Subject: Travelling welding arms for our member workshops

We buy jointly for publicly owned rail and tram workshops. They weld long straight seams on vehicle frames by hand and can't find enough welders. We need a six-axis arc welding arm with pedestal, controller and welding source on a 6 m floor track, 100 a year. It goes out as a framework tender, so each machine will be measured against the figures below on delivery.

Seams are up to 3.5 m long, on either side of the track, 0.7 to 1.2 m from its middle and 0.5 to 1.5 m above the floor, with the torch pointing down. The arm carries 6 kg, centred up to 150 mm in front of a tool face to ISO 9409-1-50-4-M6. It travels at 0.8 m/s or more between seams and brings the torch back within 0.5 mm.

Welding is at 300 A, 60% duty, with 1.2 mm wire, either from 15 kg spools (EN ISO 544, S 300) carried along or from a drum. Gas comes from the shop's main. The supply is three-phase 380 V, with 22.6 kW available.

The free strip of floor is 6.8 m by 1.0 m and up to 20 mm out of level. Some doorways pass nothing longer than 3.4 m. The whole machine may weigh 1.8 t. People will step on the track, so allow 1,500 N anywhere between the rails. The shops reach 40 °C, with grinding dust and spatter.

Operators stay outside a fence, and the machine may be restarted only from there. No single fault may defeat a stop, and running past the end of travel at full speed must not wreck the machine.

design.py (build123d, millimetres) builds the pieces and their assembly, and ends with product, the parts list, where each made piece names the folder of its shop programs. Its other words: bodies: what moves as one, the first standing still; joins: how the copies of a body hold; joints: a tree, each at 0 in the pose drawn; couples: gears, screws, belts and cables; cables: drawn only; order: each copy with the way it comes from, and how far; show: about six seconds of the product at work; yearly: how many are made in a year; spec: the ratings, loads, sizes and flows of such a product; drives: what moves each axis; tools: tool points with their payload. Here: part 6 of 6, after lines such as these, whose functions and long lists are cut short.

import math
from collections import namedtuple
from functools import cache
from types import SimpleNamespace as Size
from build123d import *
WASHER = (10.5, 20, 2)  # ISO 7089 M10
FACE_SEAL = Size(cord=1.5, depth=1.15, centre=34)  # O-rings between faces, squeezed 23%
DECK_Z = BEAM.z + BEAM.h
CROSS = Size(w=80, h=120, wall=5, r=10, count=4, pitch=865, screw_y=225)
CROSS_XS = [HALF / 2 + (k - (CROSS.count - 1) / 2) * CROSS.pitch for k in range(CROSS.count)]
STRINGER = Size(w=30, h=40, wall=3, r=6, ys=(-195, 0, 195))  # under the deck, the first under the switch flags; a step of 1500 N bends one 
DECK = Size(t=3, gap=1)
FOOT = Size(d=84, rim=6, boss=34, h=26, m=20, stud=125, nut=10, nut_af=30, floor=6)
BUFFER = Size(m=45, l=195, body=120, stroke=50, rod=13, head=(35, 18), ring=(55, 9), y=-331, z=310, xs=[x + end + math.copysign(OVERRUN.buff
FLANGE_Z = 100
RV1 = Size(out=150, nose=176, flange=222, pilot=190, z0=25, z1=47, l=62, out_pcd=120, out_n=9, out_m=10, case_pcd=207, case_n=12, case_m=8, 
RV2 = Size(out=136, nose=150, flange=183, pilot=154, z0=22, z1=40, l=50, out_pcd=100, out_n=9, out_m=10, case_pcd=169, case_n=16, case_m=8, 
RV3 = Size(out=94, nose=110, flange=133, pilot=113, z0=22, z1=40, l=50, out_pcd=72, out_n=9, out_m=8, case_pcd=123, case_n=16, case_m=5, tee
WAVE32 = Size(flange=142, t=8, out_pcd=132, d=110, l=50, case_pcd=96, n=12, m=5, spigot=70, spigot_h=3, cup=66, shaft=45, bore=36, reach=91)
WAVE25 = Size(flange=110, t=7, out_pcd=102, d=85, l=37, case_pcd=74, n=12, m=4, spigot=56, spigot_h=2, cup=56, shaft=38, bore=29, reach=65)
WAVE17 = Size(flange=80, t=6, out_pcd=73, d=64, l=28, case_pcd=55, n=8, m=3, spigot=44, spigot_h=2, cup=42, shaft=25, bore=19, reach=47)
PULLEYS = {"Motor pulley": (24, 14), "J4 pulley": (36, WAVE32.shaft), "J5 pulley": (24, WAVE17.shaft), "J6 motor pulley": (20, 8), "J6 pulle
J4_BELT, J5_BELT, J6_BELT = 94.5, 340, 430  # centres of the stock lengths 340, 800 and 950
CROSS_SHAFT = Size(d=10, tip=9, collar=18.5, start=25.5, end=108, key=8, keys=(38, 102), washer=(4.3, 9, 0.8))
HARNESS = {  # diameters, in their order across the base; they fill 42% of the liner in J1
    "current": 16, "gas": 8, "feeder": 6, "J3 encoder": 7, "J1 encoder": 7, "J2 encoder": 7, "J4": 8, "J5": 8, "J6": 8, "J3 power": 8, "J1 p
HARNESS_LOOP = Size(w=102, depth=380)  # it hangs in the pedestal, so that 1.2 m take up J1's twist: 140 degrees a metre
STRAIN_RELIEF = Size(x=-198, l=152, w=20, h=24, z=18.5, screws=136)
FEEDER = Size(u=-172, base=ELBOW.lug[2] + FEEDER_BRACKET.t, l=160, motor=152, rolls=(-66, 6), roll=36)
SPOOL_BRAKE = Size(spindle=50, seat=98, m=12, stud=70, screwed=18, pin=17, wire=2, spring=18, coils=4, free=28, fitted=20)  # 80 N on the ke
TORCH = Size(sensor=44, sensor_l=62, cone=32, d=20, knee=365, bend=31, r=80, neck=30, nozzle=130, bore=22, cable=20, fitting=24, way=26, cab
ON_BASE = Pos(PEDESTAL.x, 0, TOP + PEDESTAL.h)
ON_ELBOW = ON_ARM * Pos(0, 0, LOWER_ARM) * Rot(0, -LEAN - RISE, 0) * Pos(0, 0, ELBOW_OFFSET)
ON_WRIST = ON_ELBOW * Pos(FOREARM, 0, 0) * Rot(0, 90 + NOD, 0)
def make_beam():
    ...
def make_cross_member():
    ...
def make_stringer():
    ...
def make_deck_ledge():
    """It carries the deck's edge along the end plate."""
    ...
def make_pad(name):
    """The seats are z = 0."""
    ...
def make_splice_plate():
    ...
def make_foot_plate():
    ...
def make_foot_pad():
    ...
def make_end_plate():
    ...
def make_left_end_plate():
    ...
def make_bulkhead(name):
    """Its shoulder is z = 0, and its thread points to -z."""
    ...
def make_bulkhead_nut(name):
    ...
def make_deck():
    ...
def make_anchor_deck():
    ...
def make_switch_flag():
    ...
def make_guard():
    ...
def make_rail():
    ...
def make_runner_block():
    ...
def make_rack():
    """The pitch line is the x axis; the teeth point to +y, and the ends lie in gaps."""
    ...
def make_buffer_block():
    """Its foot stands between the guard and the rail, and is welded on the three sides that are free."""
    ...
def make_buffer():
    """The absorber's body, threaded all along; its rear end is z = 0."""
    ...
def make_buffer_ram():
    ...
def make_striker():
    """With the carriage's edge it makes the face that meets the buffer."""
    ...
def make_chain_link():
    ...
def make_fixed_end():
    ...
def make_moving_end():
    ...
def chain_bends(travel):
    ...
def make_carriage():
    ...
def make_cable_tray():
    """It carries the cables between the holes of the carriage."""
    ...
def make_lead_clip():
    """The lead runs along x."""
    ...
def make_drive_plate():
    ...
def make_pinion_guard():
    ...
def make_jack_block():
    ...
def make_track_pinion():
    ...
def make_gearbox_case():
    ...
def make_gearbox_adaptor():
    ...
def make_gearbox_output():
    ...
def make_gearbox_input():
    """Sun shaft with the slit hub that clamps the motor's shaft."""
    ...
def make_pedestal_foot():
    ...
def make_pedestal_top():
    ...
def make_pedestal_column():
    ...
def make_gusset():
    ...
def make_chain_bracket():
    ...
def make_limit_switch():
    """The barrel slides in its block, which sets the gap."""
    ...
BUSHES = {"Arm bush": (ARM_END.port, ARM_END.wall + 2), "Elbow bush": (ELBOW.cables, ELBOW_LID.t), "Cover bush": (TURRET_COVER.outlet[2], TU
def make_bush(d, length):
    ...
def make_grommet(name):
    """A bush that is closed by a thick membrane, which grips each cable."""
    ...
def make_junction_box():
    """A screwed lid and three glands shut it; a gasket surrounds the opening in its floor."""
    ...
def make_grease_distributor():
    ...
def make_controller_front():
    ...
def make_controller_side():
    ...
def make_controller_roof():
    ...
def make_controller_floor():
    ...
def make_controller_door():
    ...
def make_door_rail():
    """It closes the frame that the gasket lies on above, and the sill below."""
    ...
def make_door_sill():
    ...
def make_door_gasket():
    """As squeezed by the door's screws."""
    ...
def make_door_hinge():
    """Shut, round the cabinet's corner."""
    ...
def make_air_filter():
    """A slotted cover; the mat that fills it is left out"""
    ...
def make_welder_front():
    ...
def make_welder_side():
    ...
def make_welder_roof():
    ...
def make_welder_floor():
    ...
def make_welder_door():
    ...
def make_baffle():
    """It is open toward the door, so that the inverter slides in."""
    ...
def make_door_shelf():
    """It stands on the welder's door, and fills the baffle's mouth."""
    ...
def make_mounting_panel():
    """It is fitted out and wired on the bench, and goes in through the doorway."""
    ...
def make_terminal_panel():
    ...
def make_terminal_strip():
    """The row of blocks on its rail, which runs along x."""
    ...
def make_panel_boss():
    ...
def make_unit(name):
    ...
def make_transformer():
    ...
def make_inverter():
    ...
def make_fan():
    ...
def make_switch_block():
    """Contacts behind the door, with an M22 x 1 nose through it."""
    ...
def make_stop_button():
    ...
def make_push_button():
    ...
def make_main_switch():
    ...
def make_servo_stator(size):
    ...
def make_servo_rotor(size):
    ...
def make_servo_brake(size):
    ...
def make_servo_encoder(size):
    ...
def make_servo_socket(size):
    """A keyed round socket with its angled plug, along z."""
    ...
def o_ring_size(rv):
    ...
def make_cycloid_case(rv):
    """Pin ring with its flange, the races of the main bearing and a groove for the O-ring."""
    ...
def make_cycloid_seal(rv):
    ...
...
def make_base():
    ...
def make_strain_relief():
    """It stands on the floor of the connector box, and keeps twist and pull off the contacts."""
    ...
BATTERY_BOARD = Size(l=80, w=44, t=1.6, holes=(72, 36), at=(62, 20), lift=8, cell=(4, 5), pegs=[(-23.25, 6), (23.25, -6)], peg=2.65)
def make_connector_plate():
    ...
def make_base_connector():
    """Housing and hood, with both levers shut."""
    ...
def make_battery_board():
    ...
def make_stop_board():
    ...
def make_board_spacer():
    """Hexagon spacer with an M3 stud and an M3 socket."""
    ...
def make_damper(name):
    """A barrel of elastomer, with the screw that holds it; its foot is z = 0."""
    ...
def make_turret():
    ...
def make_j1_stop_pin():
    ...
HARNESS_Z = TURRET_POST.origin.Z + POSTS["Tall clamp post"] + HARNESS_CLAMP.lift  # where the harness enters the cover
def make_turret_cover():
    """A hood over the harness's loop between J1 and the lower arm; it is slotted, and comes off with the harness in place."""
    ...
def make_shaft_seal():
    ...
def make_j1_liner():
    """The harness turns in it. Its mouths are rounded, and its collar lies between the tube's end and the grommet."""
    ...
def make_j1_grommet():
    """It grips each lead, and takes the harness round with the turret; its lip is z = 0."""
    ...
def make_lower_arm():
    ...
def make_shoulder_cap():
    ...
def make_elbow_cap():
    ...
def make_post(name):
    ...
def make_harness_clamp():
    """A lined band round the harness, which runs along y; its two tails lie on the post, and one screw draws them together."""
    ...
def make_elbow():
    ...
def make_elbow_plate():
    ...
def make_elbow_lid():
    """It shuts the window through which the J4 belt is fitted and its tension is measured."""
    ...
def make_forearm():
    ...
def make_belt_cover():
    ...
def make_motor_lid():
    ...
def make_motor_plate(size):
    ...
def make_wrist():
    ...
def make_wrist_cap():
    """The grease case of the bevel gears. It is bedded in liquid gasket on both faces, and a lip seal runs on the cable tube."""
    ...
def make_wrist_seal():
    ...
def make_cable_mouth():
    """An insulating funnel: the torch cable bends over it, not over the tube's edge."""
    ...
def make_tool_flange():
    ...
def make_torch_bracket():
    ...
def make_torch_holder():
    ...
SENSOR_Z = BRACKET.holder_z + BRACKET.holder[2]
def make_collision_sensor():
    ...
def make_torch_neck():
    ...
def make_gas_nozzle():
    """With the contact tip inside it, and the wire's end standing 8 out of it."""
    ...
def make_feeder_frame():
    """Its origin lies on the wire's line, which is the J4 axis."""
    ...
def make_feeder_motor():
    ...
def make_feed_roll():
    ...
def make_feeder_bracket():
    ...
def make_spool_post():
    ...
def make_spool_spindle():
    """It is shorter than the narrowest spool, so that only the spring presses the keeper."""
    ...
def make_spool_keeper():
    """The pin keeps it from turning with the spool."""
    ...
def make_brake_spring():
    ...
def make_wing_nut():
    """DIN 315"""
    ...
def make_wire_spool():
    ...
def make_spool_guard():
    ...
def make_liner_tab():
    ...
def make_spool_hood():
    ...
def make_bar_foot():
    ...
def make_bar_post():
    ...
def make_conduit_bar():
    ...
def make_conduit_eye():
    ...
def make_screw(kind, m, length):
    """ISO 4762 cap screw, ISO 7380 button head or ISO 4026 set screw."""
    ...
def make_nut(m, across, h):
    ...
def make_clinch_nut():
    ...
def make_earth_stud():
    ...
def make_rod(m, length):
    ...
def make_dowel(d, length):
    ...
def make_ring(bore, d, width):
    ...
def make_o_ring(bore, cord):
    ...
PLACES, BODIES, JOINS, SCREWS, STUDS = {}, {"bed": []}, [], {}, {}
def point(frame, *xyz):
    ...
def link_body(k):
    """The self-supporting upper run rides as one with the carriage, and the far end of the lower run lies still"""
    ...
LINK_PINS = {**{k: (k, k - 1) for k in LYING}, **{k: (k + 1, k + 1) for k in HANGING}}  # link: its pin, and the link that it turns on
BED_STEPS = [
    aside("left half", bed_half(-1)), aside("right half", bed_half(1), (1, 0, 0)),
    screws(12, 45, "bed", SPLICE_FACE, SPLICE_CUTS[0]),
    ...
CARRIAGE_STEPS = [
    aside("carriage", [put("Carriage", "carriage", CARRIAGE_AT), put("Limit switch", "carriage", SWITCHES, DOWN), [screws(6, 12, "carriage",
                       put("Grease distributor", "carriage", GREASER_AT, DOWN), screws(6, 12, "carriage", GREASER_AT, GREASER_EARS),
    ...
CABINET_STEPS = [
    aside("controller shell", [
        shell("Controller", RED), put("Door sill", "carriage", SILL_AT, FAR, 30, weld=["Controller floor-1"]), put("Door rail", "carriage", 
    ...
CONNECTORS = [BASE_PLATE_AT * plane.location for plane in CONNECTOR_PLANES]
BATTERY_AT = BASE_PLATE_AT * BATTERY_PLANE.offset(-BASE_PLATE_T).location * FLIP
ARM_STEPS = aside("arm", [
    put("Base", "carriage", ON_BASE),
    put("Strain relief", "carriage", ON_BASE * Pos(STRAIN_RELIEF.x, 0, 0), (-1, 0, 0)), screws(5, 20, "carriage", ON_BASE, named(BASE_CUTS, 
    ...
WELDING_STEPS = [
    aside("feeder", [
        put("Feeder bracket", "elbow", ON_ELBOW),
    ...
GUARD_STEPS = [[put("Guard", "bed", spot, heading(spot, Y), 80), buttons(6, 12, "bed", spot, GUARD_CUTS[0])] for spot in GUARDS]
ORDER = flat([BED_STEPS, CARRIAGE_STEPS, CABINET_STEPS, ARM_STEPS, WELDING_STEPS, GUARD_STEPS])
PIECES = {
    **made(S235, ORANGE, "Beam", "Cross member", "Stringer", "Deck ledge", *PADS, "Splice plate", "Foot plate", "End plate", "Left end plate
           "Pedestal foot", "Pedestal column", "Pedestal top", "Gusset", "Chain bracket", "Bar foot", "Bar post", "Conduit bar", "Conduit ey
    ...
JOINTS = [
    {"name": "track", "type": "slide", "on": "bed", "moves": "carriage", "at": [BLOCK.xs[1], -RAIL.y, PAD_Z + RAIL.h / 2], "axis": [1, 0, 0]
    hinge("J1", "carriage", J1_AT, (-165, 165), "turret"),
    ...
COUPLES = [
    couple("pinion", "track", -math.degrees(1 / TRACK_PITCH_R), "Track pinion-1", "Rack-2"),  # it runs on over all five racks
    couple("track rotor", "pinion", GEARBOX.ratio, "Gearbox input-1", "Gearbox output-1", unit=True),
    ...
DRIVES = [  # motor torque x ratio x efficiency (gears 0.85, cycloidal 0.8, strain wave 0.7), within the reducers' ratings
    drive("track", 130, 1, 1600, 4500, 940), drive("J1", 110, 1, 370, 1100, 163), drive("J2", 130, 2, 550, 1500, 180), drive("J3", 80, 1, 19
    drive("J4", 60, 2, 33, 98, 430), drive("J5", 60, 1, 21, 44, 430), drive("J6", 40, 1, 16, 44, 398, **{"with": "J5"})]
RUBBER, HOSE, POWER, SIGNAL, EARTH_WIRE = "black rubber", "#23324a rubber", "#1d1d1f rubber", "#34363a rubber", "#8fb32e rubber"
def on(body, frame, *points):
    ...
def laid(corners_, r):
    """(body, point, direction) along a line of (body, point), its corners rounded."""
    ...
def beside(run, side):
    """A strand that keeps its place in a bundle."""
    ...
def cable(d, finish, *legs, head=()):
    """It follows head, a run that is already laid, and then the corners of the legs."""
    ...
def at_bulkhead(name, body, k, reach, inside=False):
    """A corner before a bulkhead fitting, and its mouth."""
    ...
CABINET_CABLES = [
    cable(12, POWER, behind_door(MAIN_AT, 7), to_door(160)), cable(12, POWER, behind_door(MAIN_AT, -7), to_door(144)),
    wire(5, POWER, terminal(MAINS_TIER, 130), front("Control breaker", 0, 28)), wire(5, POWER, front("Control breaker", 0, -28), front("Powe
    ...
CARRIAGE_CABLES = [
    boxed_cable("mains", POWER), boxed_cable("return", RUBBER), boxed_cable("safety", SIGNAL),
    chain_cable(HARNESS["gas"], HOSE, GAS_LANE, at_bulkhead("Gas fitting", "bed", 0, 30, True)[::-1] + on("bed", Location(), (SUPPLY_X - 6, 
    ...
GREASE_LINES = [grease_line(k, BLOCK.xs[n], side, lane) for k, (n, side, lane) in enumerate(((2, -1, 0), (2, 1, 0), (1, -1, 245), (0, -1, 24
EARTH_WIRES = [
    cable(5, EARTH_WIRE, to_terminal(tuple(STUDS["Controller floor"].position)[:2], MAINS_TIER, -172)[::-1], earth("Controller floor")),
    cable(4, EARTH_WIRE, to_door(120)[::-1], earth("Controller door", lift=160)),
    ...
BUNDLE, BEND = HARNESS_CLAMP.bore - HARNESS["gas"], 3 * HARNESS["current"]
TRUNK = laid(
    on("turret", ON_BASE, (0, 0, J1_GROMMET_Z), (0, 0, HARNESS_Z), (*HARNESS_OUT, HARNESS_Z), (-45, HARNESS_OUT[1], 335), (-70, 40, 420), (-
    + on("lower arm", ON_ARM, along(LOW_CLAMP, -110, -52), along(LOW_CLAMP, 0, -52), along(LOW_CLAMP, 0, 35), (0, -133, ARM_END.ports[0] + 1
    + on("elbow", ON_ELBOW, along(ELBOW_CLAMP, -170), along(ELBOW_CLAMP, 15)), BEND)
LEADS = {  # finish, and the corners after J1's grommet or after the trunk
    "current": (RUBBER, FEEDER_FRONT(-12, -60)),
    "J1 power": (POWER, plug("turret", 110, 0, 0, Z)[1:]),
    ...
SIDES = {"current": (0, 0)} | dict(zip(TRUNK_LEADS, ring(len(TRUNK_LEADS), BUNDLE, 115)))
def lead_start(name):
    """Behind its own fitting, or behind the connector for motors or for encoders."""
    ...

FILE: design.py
def arm_cable(name):
    d, y, (finish, ends), (u, v), s = HARNESS[name], LANES[name], LEADS[name], J1_WAYS[name], STRAIN_RELIEF
    x, low = -math.sqrt(HARNESS_LOOP.w ** 2 - y ** 2), -HARNESS_LOOP.depth - 3 * u
    loop_ = laid(lead_start(name) + on("carriage", ON_BASE, (s.x - s.w / 2 - 22, y, s.z), (x, y, s.z), (x, y, low), (u, v, low)) + on("turret", ON_BASE, (u, v, HARNESS_Z - BEND)), 3.05 * d)
    return cable(d, finish, ends, head=loop_ + (beside(TRUNK, Vector(*SIDES[name]))[2:] if name in SIDES else []))


# The torch cable has 500 mm from the neck to the wrist's centre, 80 more than the straight way, so that it keeps its radius of 60 with J5 at either end.
TORCH_RUN = (on("elbow", ON_ELBOW, (FEEDER.u + FEEDER.l / 2, 0, 0), (-40, 0, 0), (100, -5.5, 0)) + on("forearm", ON_ELBOW, (290, -5.5, 0), (380, 0, -8), (440, 0, -8), (575, 0, -62))
             + on("wrist", ON_WRIST, (0, 0, -125), (0, 0, 40)) + on("flange", ON_WRIST, (0, 0, SENSOR_Z + TORCH.sensor_l)))
ARM_CABLES = [
    *map(arm_cable, HARNESS),
    cable(3, SIGNAL, on("carriage", BATTERY_AT, (-30, 0, BATTERY_BOARD.lift + BATTERY_BOARD.t), (-30, 0, 41)), on("carriage", CONNECTORS[1], (-30, -10, -45), (-30, -10, -14))),
    cable(TORCH.cable, RUBBER, head=laid(TORCH_RUN, TORCH.cable_r + 10)),
    cable(6, "clear", head=laid(at_bulkhead("Liner coupling", "turret", 0, 150)[::-1] + on("turret", ON_BASE, (-765, 200, 780))
                                + on("elbow", ON_ELBOW, (-870, 60, 0), (FEEDER.u - FEEDER.l / 2 - 162, 0, 0), (FEEDER.u - FEEDER.l / 2 - 62, 0, 0)), 120))]  # the wire's insulating liner, 1.5 m long for the arm's whole reach
CABLES = CARRIAGE_CABLES + CABINET_CABLES + ARM_CABLES + EARTH_WIRES + GREASE_LINES

SEAM = Size(length=-1150, steps=46, pose={"J1": -90, "J2": 50, "J3": -6, "J4": 20, "J5": 20, "J6": 35})


def travel(k, seconds, **arm):
    s = SEAM.length * k / SEAM.steps
    links = {link_body(n): round(chain_bends(s)[pin] - chain_bends(0)[pin], 4) for n, (pin, _) in LINK_PINS.items()}
    return {"move": {"track": s, **arm, **links}, "seconds": seconds, "steady": True}


SHOW = [{"move": {"J1": -45, "J2": -36, "J3": 25}, "seconds": 0.9}, {"move": SEAM.pose, "seconds": 1.2},
        *(travel(k, 0.05, **{joint: round(SEAM.pose[joint] * (1 - 2 * k / SEAM.steps), 1) for joint in ("J4", "J6")}) for k in range(1, SEAM.steps + 1)),
        *(travel(k, 0.04, **{joint: round(angle * (-1 if joint in ("J4", "J6") else 1) * k / SEAM.steps, 1) for joint, angle in SEAM.pose.items()}) for k in range(SEAM.steps - 1, -1, -1))]


def placed(name, piece):
    return [place * piece for place in PLACES[name]]


if __name__ == "__main__":
    assembly = Compound(children=[
        *placed("Beam", make_beam()),  # Beam
        *placed("Cross member", make_cross_member()),  # Cross member
        *placed("Stringer", make_stringer()),  # Stringer
        *placed("Deck ledge", make_deck_ledge()),  # Deck ledge
        *placed("Splice plate", make_splice_plate()),  # Splice plate
        *placed("Left rack pad", make_pad("Left rack pad")),  # Left rack pad
        *placed("Left outer rack pad", make_pad("Left outer rack pad")),  # Left outer rack pad
        *placed("Left rail pad", make_pad("Left rail pad")),  # Left rail pad
        *placed("Left outer rail pad", make_pad("Left outer rail pad")),  # Left outer rail pad
        *placed("Foot plate", make_foot_plate()),  # Foot plate
        *placed("Left end plate", make_left_end_plate()),  # Left end plate
        *placed("Buffer block", make_buffer_block()),  # Buffer block
        *placed("Dowel 12x30", make_dowel(12, 30)),  # Dowel 12x30
        *placed("Foot stud", make_rod(FOOT.m, FOOT.stud)),  # Foot stud
        *placed("Foot nut", make_nut(FOOT.m, FOOT.nut_af, FOOT.nut)),  # Foot nut
        *placed("Foot pad", make_foot_pad()),  # Foot pad
        *placed("Rack pad", make_pad("Rack pad")),  # Rack pad
        *placed("Outer rack pad", make_pad("Outer rack pad")),  # Outer rack pad
        *placed("Rail pad", make_pad("Rail pad")),  # Rail pad
        *placed("Outer rail pad", make_pad("Outer rail pad")),  # Outer rail pad
        *placed("End plate", make_end_plate()),  # End plate
        *placed("Screw M12x45", make_screw("ISO4762", 12, 45)),  # Screw M12x45
        *placed("Splice nut", make_nut(12, 18, 10.8)),  # Splice nut
        *placed("Earth stud", make_earth_stud()),  # Earth stud
        *placed("Nut M6", make_nut(6, 10, 5.2)),  # Nut M6
        *placed("Gas fitting", make_bulkhead("Gas fitting")),  # Gas fitting
        *placed("Gas fitting nut", make_bulkhead_nut("Gas fitting")),  # Gas fitting nut
        *placed("Station socket", make_bulkhead("Station socket")),  # Station socket
        *placed("Station socket nut", make_bulkhead_nut("Station socket")),  # Station socket nut
        *placed("Box bush", make_grommet("Box bush")),  # Box bush
        *placed("Junction box", make_junction_box()),  # Junction box
        *placed("Screw M6x12", make_screw("ISO4762", 6, 12)),  # Screw M6x12
        *placed("Anchor deck", make_anchor_deck()),  # Anchor deck
        *placed("Switch flag", make_switch_flag()),  # Switch flag
        *placed("Fixed end", make_fixed_end()),  # Fixed end
        *placed("Screw M6x16", make_screw("ISO4762", 6, 16)),  # Screw M6x16
        *placed("Button screw M5x8", make_screw("ISO7380", 5, 8)),  # Button screw M5x8
        *placed("Deck", make_deck()),  # Deck
        *placed("Rack", make_rack()),  # Rack
        *placed("Screw M8x30", make_screw("ISO4762", 8, 30)),  # Screw M8x30
        *placed("Rail", make_rail()),  # Rail
        *placed("Runner block", make_runner_block()),  # Runner block
        *placed("Buffer", make_buffer()),  # Buffer
        *placed("Buffer ram", make_buffer_ram()),  # Buffer ram
        *placed("Buffer ring", make_ring(BUFFER.m, *BUFFER.ring)),  # Buffer ring
        *placed("Chain link", make_chain_link()),  # Chain link
        *placed("Moving end", make_moving_end()),  # Moving end
        *placed("Carriage", make_carriage()),  # Carriage
        *placed("Limit switch", make_limit_switch()),  # Limit switch
        *placed("Grease distributor", make_grease_distributor()),  # Grease distributor
        *placed("Cable tray", make_cable_tray()),  # Cable tray
        *placed("Lead clip", make_lead_clip()),  # Lead clip
        *placed("Button screw M4x8", make_screw("ISO7380", 4, 8)),  # Button screw M4x8
        *placed("Screw M8x20", make_screw("ISO4762", 8, 20)),  # Screw M8x20
        *placed("Striker", make_striker()),  # Striker
        *placed("Drive plate", make_drive_plate()),  # Drive plate
        *placed("Pinion guard", make_pinion_guard()),  # Pinion guard
        *placed("Gearbox case", make_gearbox_case()),  # Gearbox case
        *placed("Gearbox adaptor", make_gearbox_adaptor()),  # Gearbox adaptor
        *placed("Gearbox output", make_gearbox_output()),  # Gearbox output
        *placed("Gearbox input", make_gearbox_input()),  # Gearbox input
        *placed("Screw M10x30", make_screw("ISO4762", 10, 30)),  # Screw M10x30
        *placed("Track pinion", make_track_pinion()),  # Track pinion
        *placed("Set screw M6x8", make_screw("ISO4026", 6, 8)),  # Set screw M6x8
        *placed("Washer", make_ring(*WASHER)),  # Washer
        *placed("Screw M10x35", make_screw("ISO4762", 10, 35)),  # Screw M10x35
        *placed("Jack block", make_jack_block()),  # Jack block
        *placed("Screw M8x35", make_screw("ISO4762", 8, 35)),  # Screw M8x35
        *placed("Set screw M8x45", make_screw("ISO4026", 8, 45)),  # Set screw M8x45
        *placed("Lock nut", make_nut(8, 13, 6.8)),  # Lock nut
        *placed("Motor 130 stator", make_servo_stator(130)),  # Motor 130 stator
        *placed("Motor 130 brake", make_servo_brake(130)),  # Motor 130 brake
        *placed("Motor 130 encoder", make_servo_encoder(130)),  # Motor 130 encoder
        *placed("Motor 130 rotor", make_servo_rotor(130)),  # Motor 130 rotor
        *placed("Motor 130 socket", make_servo_socket(130)),  # Motor 130 socket
        *placed("Screw M8x25", make_screw("ISO4762", 8, 25)),  # Screw M8x25
        *placed("Screw M5x16", make_screw("ISO4762", 5, 16)),  # Screw M5x16
        *placed("Chain bracket", make_chain_bracket()),  # Chain bracket
        *placed("Screw M6x14", make_screw("ISO4762", 6, 14)),  # Screw M6x14
        *placed("Harness grommet", make_grommet("Harness grommet")),  # Harness grommet
        *placed("Dowel 10x30", make_dowel(10, 30)),  # Dowel 10x30
        *placed("Pedestal foot", make_pedestal_foot()),  # Pedestal foot
        *placed("Pedestal column", make_pedestal_column()),  # Pedestal column
        *placed("Gusset", make_gusset()),  # Gusset
        *placed("Pedestal top", make_pedestal_top()),  # Pedestal top
        *placed("Screw M16x40", make_screw("ISO4762", 16, 40)),  # Screw M16x40
        *placed("Dowel 8x20", make_dowel(8, 20)),  # Dowel 8x20
        *placed("Controller front", make_controller_front()),  # Controller front
        *placed("Clinch nut", make_clinch_nut()),  # Clinch nut
        *placed("Controller side", make_controller_side()),  # Controller side
        *placed("Controller floor", make_controller_floor()),  # Controller floor
        *placed("Controller roof", make_controller_roof()),  # Controller roof
        *placed("Door rail", make_door_rail()),  # Door rail
        *placed("Door sill", make_door_sill()),  # Door sill
        *placed("Panel boss", make_panel_boss()),  # Panel boss
        *placed("Screw M8x16", make_screw("ISO4762", 8, 16)),  # Screw M8x16
        *placed("Controller grommet", make_grommet("Controller grommet")),  # Controller grommet
        *placed("Mounting panel", make_mounting_panel()),  # Mounting panel
        *placed("Large drive", make_unit("Large drive")),  # Large drive
        *placed("Screw M5x8", make_screw("ISO4762", 5, 8)),  # Screw M5x8
        *placed("Small drive", make_unit("Small drive")),  # Small drive
        *placed("Motion controller", make_unit("Motion controller")),  # Motion controller
        *placed("Power supply", make_unit("Power supply")),  # Power supply
        *placed("Control breaker", make_unit("Control breaker")),  # Control breaker
        *placed("Drive breaker", make_unit("Drive breaker")),  # Drive breaker
        *placed("Terminal panel", make_terminal_panel()),  # Terminal panel
        *placed("Terminal strip", make_terminal_strip()),  # Terminal strip
        *placed("Screw M5x6", make_screw("ISO4762", 5, 6)),  # Screw M5x6
        *placed("Safety controller", make_unit("Safety controller")),  # Safety controller
        *placed("Contactor", make_unit("Contactor")),  # Contactor
        *placed("Robot breaker", make_unit("Robot breaker")),  # Robot breaker
        *placed("Welder breaker", make_unit("Welder breaker")),  # Welder breaker
        *placed("Mains filter", make_unit("Mains filter")),  # Mains filter
        *placed("Braking resistor", make_unit("Braking resistor")),  # Braking resistor
        *placed("Board spacer", make_board_spacer()),  # Board spacer
        *placed("Stop board", make_stop_board()),  # Stop board
        *placed("Button screw M3x6", make_screw("ISO7380", 3, 6)),  # Button screw M3x6
        *placed("Transformer", make_transformer()),  # Transformer
        *placed("Controller door", make_controller_door()),  # Controller door
        *placed("Fan", make_fan()),  # Fan
        *placed("Air filter", make_air_filter()),  # Air filter
        *placed("Button screw M4x12", make_screw("ISO7380", 4, 12)),  # Button screw M4x12
        *placed("Door gasket", make_door_gasket()),  # Door gasket
        *placed("Stop contacts", make_switch_block()),  # Stop contacts
        *placed("Stop button", make_stop_button()),  # Stop button
        *placed("Main contacts", make_switch_block()),  # Main contacts
        *placed("Main switch", make_main_switch()),  # Main switch
        *placed("Push contacts", make_switch_block()),  # Push contacts
        *placed("Push button", make_push_button()),  # Push button
        *placed("Button screw M4x10", make_screw("ISO7380", 4, 10)),  # Button screw M4x10
        *placed("Door hinge", make_door_hinge()),  # Door hinge
        *placed("Welder front", make_welder_front()),  # Welder front
        *placed("Baffle", make_baffle()),  # Baffle
        *placed("Welder side", make_welder_side()),  # Welder side
        *placed("Welder floor", make_welder_floor()),  # Welder floor
        *placed("Welder roof", make_welder_roof()),  # Welder roof
        *placed("Inverter", make_inverter()),  # Inverter
        *placed("Welder grommet", make_grommet("Welder grommet")),  # Welder grommet
        *placed("Welder door", make_welder_door()),  # Welder door
        *placed("Door shelf", make_door_shelf()),  # Door shelf
        *placed("Base", make_base()),  # Base
        *placed("Strain relief", make_strain_relief()),  # Strain relief
        *placed("Screw M16x45", make_screw("ISO4762", 16, 45)),  # Screw M16x45
        *placed("Turret", make_turret()),  # Turret
        *placed("Shaft seal", make_shaft_seal()),  # Shaft seal
        *placed("J1 stop pin", make_j1_stop_pin()),  # J1 stop pin
        *placed("J2 damper", make_damper("J2 damper")),  # J2 damper
        *placed("J3 damper", make_damper("J3 damper")),  # J3 damper
        *placed("J1 case", make_cycloid_case(RV1)),  # J1 case
        *placed("J1 seal", make_cycloid_seal(RV1)),  # J1 seal
        *placed("J1 O-ring", make_o_ring(*o_ring_size(RV1))),  # J1 O-ring
        *placed("J1 carrier", make_j1_carrier()),  # J1 carrier
        *placed("J1 input shaft", make_j1_input()),  # J1 input shaft
        *placed("J1 cable tube", make_cable_tube("J1 cable tube")),  # J1 cable tube
        *placed("J1 liner", make_j1_liner()),  # J1 liner
        *placed("J1 grommet", make_j1_grommet()),  # J1 grommet
        *placed("Centre gear", make_centre_gear()),  # Centre gear
        *placed("Screw M5x25", make_screw("ISO4762", 5, 25)),  # Screw M5x25
        *placed("Connector plate", make_connector_plate()),  # Connector plate
        *placed("Base connector", make_base_connector()),  # Base connector
        *placed("Screw M4x8", make_screw("ISO4762", 4, 8)),  # Screw M4x8
        *placed("Current socket", make_bulkhead("Current socket")),  # Current socket
        *placed("Current socket nut", make_bulkhead_nut("Current socket")),  # Current socket nut
        *placed("Battery board", make_battery_board()),  # Battery board
        *placed("Button screw M5x12", make_screw("ISO7380", 5, 12)),  # Button screw M5x12
        *placed("O-ring 97", make_o_ring(97, FACE_SEAL.cord)),  # O-ring 97
        *placed("Motor 110 stator", make_servo_stator(110)),  # Motor 110 stator
        *placed("Motor 110 brake", make_servo_brake(110)),  # Motor 110 brake
        *placed("Motor 110 encoder", make_servo_encoder(110)),  # Motor 110 encoder
        *placed("Motor 110 rotor", make_servo_rotor(110)),  # Motor 110 rotor
        *placed("Motor 110 socket", make_servo_socket(110)),  # Motor 110 socket
        *placed("J1 pinion", make_j1_pinion()),  # J1 pinion
        *placed("Screw M6x40", make_screw("ISO4762", 6, 40)),  # Screw M6x40
        *placed("Tall clamp post", make_post("Tall clamp post")),  # Tall clamp post
        *placed("Harness clamp", make_harness_clamp()),  # Harness clamp
        *placed("Screw M6x65", make_screw("ISO4762", 6, 65)),  # Screw M6x65
        *placed("Turret cover", make_turret_cover()),  # Turret cover
        *placed("Screw M5x20", make_screw("ISO4762", 5, 20)),  # Screw M5x20
        *placed("Cover bush", make_bush(*BUSHES["Cover bush"])),  # Cover bush
        *placed("J2 case", make_cycloid_case(RV2)),  # J2 case
        *placed("J2 seal", make_cycloid_seal(RV2)),  # J2 seal
        *placed("J2 O-ring", make_o_ring(*o_ring_size(RV2))),  # J2 O-ring
        *placed("J2 carrier", make_cycloid_carrier(RV2)),  # J2 carrier
        *placed("J2 crank", make_cycloid_crank(RV2)),  # J2 crank
        *placed("O-ring 112", make_o_ring(112, FACE_SEAL.cord)),  # O-ring 112
        *placed("Input gear", make_input_gear()),  # Input gear
        *placed("Grease plug", make_screw("ISO4026", 8, 8)),  # Grease plug
        *placed("Lower arm", make_lower_arm()),  # Lower arm
        *placed("O-ring 34", make_o_ring(34, FACE_SEAL.cord)),  # O-ring 34
        *placed("Arm bush", make_bush(*BUSHES["Arm bush"])),  # Arm bush
        *placed("Shoulder cap", make_shoulder_cap()),  # Shoulder cap
        *placed("Clamp post", make_post("Clamp post")),  # Clamp post
        *placed("Screw M6x50", make_screw("ISO4762", 6, 50)),  # Screw M6x50
        *placed("Elbow", make_elbow()),  # Elbow
        *placed("J3 case", make_cycloid_case(RV3)),  # J3 case
        *placed("J3 seal", make_cycloid_seal(RV3)),  # J3 seal
        *placed("J3 O-ring", make_o_ring(*o_ring_size(RV3))),  # J3 O-ring
        *placed("J3 carrier", make_cycloid_carrier(RV3)),  # J3 carrier
        *placed("J3 crank", make_cycloid_crank(RV3)),  # J3 crank
        *placed("Screw M5x30", make_screw("ISO4762", 5, 30)),  # Screw M5x30
        *placed("O-ring 72", make_o_ring(72, FACE_SEAL.cord)),  # O-ring 72
        *placed("Motor 80 stator", make_servo_stator(80)),  # Motor 80 stator
        *placed("Motor 80 brake", make_servo_brake(80)),  # Motor 80 brake
        *placed("Motor 80 encoder", make_servo_encoder(80)),  # Motor 80 encoder
        *placed("Motor 80 rotor", make_servo_rotor(80)),  # Motor 80 rotor
        *placed("Motor 80 socket", make_servo_socket(80)),  # Motor 80 socket
        *placed("Button screw M6x8", make_screw("ISO7380", 6, 8)),  # Button screw M6x8
        *placed("Screw M8x12", make_screw("ISO4762", 8, 12)),  # Screw M8x12
        *placed("Forearm", make_forearm()),  # Forearm
        *placed("J4 cable tube", make_cable_tube("J4 cable tube")),  # J4 cable tube
        *placed("Wave 32 case", make_wave_case(WAVE32)),  # Wave 32 case
        *placed("Wave 32 output", make_wave_output(WAVE32)),  # Wave 32 output
        *placed("Wave 32 generator", make_wave_generator(WAVE32)),  # Wave 32 generator
        *placed("J4 pulley", make_pulley("J4 pulley")),  # J4 pulley
        *placed("Wrist", make_wrist()),  # Wrist
        *placed("Tool flange", make_tool_flange()),  # Tool flange
        *placed("J6 cable tube", make_cable_tube("J6 cable tube")),  # J6 cable tube
        *placed("Wave 25 case", make_wave_case(WAVE25)),  # Wave 25 case
        *placed("Wave 25 output", make_wave_output(WAVE25)),  # Wave 25 output
        *placed("Wave 25 generator", make_wave_generator(WAVE25)),  # Wave 25 generator
        *placed("Screw M4x16", make_screw("ISO4762", 4, 16)),  # Screw M4x16
        *placed("Screw M4x20", make_screw("ISO4762", 4, 20)),  # Screw M4x20
        *placed("Wave 17 case", make_wave_case(WAVE17)),  # Wave 17 case
        *placed("Wave 17 output", make_wave_output(WAVE17)),  # Wave 17 output
        *placed("Wave 17 generator", make_wave_generator(WAVE17)),  # Wave 17 generator
        *placed("Screw M3x12", make_screw("ISO4762", 3, 12)),  # Screw M3x12
        *placed("Bevel crown", make_bevel_crown()),  # Bevel crown
        *placed("Set screw M3x5", make_screw("ISO4026", 3, 5)),  # Set screw M3x5
        *placed("Bevel pinion", make_bevel_pinion()),  # Bevel pinion
        *placed("Bearing 6003 inner", make_ring(17, 22.8, 10)),  # Bearing 6003 inner
        *placed("Bearing 6003 outer", make_ring(22.9, 35, 10)),  # Bearing 6003 outer
        *placed("Cross shaft", make_cross_shaft()),  # Cross shaft
        *placed("Shaft key", make_shaft_key()),  # Shaft key
        *placed("Washer M4", make_ring(*CROSS_SHAFT.washer)),  # Washer M4
        *placed("Set screw M3x4", make_screw("ISO4026", 3, 4)),  # Set screw M3x4
        *placed("Bearing 6800 inner", make_ring(10, 12.9, 5)),  # Bearing 6800 inner
        *placed("Bearing 6800 outer", make_ring(13, 19, 5)),  # Bearing 6800 outer
        *placed("J5 pulley", make_pulley("J5 pulley")),  # J5 pulley
        *placed("Set screw M4x4", make_screw("ISO4026", 4, 4)),  # Set screw M4x4
        *placed("J6 pulley", make_pulley("J6 pulley")),  # J6 pulley
        *placed("Wrist cap", make_wrist_cap()),  # Wrist cap
        *placed("Wrist seal", make_wrist_seal()),  # Wrist seal
        *placed("Cable mouth", make_cable_mouth()),  # Cable mouth
        *placed("Motor plate 60", make_motor_plate(60)),  # Motor plate 60
        *placed("Motor 60 stator", make_servo_stator(60)),  # Motor 60 stator
        *placed("Motor 60 brake", make_servo_brake(60)),  # Motor 60 brake
        *placed("Motor 60 encoder", make_servo_encoder(60)),  # Motor 60 encoder
        *placed("Motor 60 rotor", make_servo_rotor(60)),  # Motor 60 rotor
        *placed("Motor 60 socket", make_servo_socket(60)),  # Motor 60 socket
        *placed("Screw M4x12", make_screw("ISO4762", 4, 12)),  # Screw M4x12
        *placed("Motor pulley", make_pulley("Motor pulley")),  # Motor pulley
        *placed("J5 belt", make_belt(PULLEYS["Motor pulley"][0], PULLEYS["J5 pulley"][0], J5_BELT)),  # J5 belt
        *placed("Motor plate 40", make_motor_plate(40)),  # Motor plate 40
        *placed("Motor 40 stator", make_servo_stator(40)),  # Motor 40 stator
        *placed("Motor 40 brake", make_servo_brake(40)),  # Motor 40 brake
        *placed("Motor 40 encoder", make_servo_encoder(40)),  # Motor 40 encoder
        *placed("Motor 40 rotor", make_servo_rotor(40)),  # Motor 40 rotor
        *placed("Motor 40 socket", make_servo_socket(40)),  # Motor 40 socket
        *placed("Screw M3x10", make_screw("ISO4762", 3, 10)),  # Screw M3x10
        *placed("J6 motor pulley", make_pulley("J6 motor pulley")),  # J6 motor pulley
        *placed("J6 belt", make_belt(PULLEYS["J6 motor pulley"][0], PULLEYS["J6 pulley"][0], J6_BELT)),  # J6 belt
        *placed("Belt cover", make_belt_cover()),  # Belt cover
        *placed("Button screw M4x30", make_screw("ISO7380", 4, 30)),  # Button screw M4x30
        *placed("Motor lid", make_motor_lid()),  # Motor lid
        *placed("Elbow plate", make_elbow_plate()),  # Elbow plate
        *placed("J4 belt", make_belt(PULLEYS["Motor pulley"][0], PULLEYS["J4 pulley"][0], J4_BELT)),  # J4 belt
        *placed("Elbow lid", make_elbow_lid()),  # Elbow lid
        *placed("Elbow bush", make_bush(*BUSHES["Elbow bush"])),  # Elbow bush
        *placed("Elbow cap", make_elbow_cap()),  # Elbow cap
        *placed("Feeder bracket", make_feeder_bracket()),  # Feeder bracket
        *placed("Feeder frame", make_feeder_frame()),  # Feeder frame
        *placed("Feeder motor", make_feeder_motor()),  # Feeder motor
        *placed("Feed roll", make_feed_roll()),  # Feed roll
        *placed("Dowel 6x14", make_dowel(6, 14)),  # Dowel 6x14
        *placed("Torch bracket", make_torch_bracket()),  # Torch bracket
        *placed("Screw M6x20", make_screw("ISO4762", 6, 20)),  # Screw M6x20
        *placed("Torch holder", make_torch_holder()),  # Torch holder
        *placed("Collision sensor", make_collision_sensor()),  # Collision sensor
        *placed("Torch neck", make_torch_neck()),  # Torch neck
        *placed("Gas nozzle", make_gas_nozzle()),  # Gas nozzle
        *placed("Screw M4x30", make_screw("ISO4762", 4, 30)),  # Screw M4x30
        *placed("Bar foot", make_bar_foot()),  # Bar foot
        *placed("Bar post", make_bar_post()),  # Bar post
        *placed("Conduit bar", make_conduit_bar()),  # Conduit bar
        *placed("Conduit eye", make_conduit_eye()),  # Conduit eye
        *placed("Spool guard", make_spool_guard()),  # Spool guard
        *placed("Spool hood", make_spool_hood()),  # Spool hood

        *placed("Liner tab", make_liner_tab()),  # Liner tab
        *placed("Liner coupling", make_bulkhead("Liner coupling")),  # Liner coupling
        *placed("Liner coupling nut", make_bulkhead_nut("Liner coupling")),  # Liner coupling nut
        *placed("Spool post", make_spool_post()),  # Spool post
        *placed("Spool spindle", make_spool_spindle()),  # Spool spindle
        *placed("Dowel 6x20", make_dowel(6, 20)),  # Dowel 6x20
        *placed("Brake stud", make_rod(SPOOL_BRAKE.m, SPOOL_BRAKE.stud)),  # Brake stud
        *placed("Wire spool", make_wire_spool()),  # Wire spool
        *placed("Spool keeper", make_spool_keeper()),  # Spool keeper
        *placed("Brake spring", make_brake_spring()),  # Brake spring
        *placed("Wing nut", make_wing_nut()),  # Wing nut
        *placed("Guard", make_guard()),  # Guard
        *placed("Button screw M6x12", make_screw("ISO7380", 6, 12)),  # Button screw M6x12
    ])

product = {
    "name": "Arc welding arm on a floor track",
    "yearly": 100,
    "pieces": PIECES,
    "bodies": BODIES,
    "joins": JOINS,
    "joints": JOINTS,
    "couples": COUPLES,
    "drives": DRIVES,
    "tools": [{"on": "Tool flange-1", "at": point(ON_WRIST, 0, 0, FLANGE_Z), "payload_kg": 6}],
    "cables": CABLES,
    "order": ORDER,
    "show": SHOW,
    "spec": {"grams": 1550000, "volts": 380, "watts": 22600,
             "loads": [{"on": "Deck-1", "newtons": 1500, "way": [0, 0, -1], "at": [CROSS_XS[-1] - CROSS.pitch / 2, STRINGER.ys[0] / 2, DECK_Z + DECK.t]}]},  # a step between two stringers
}
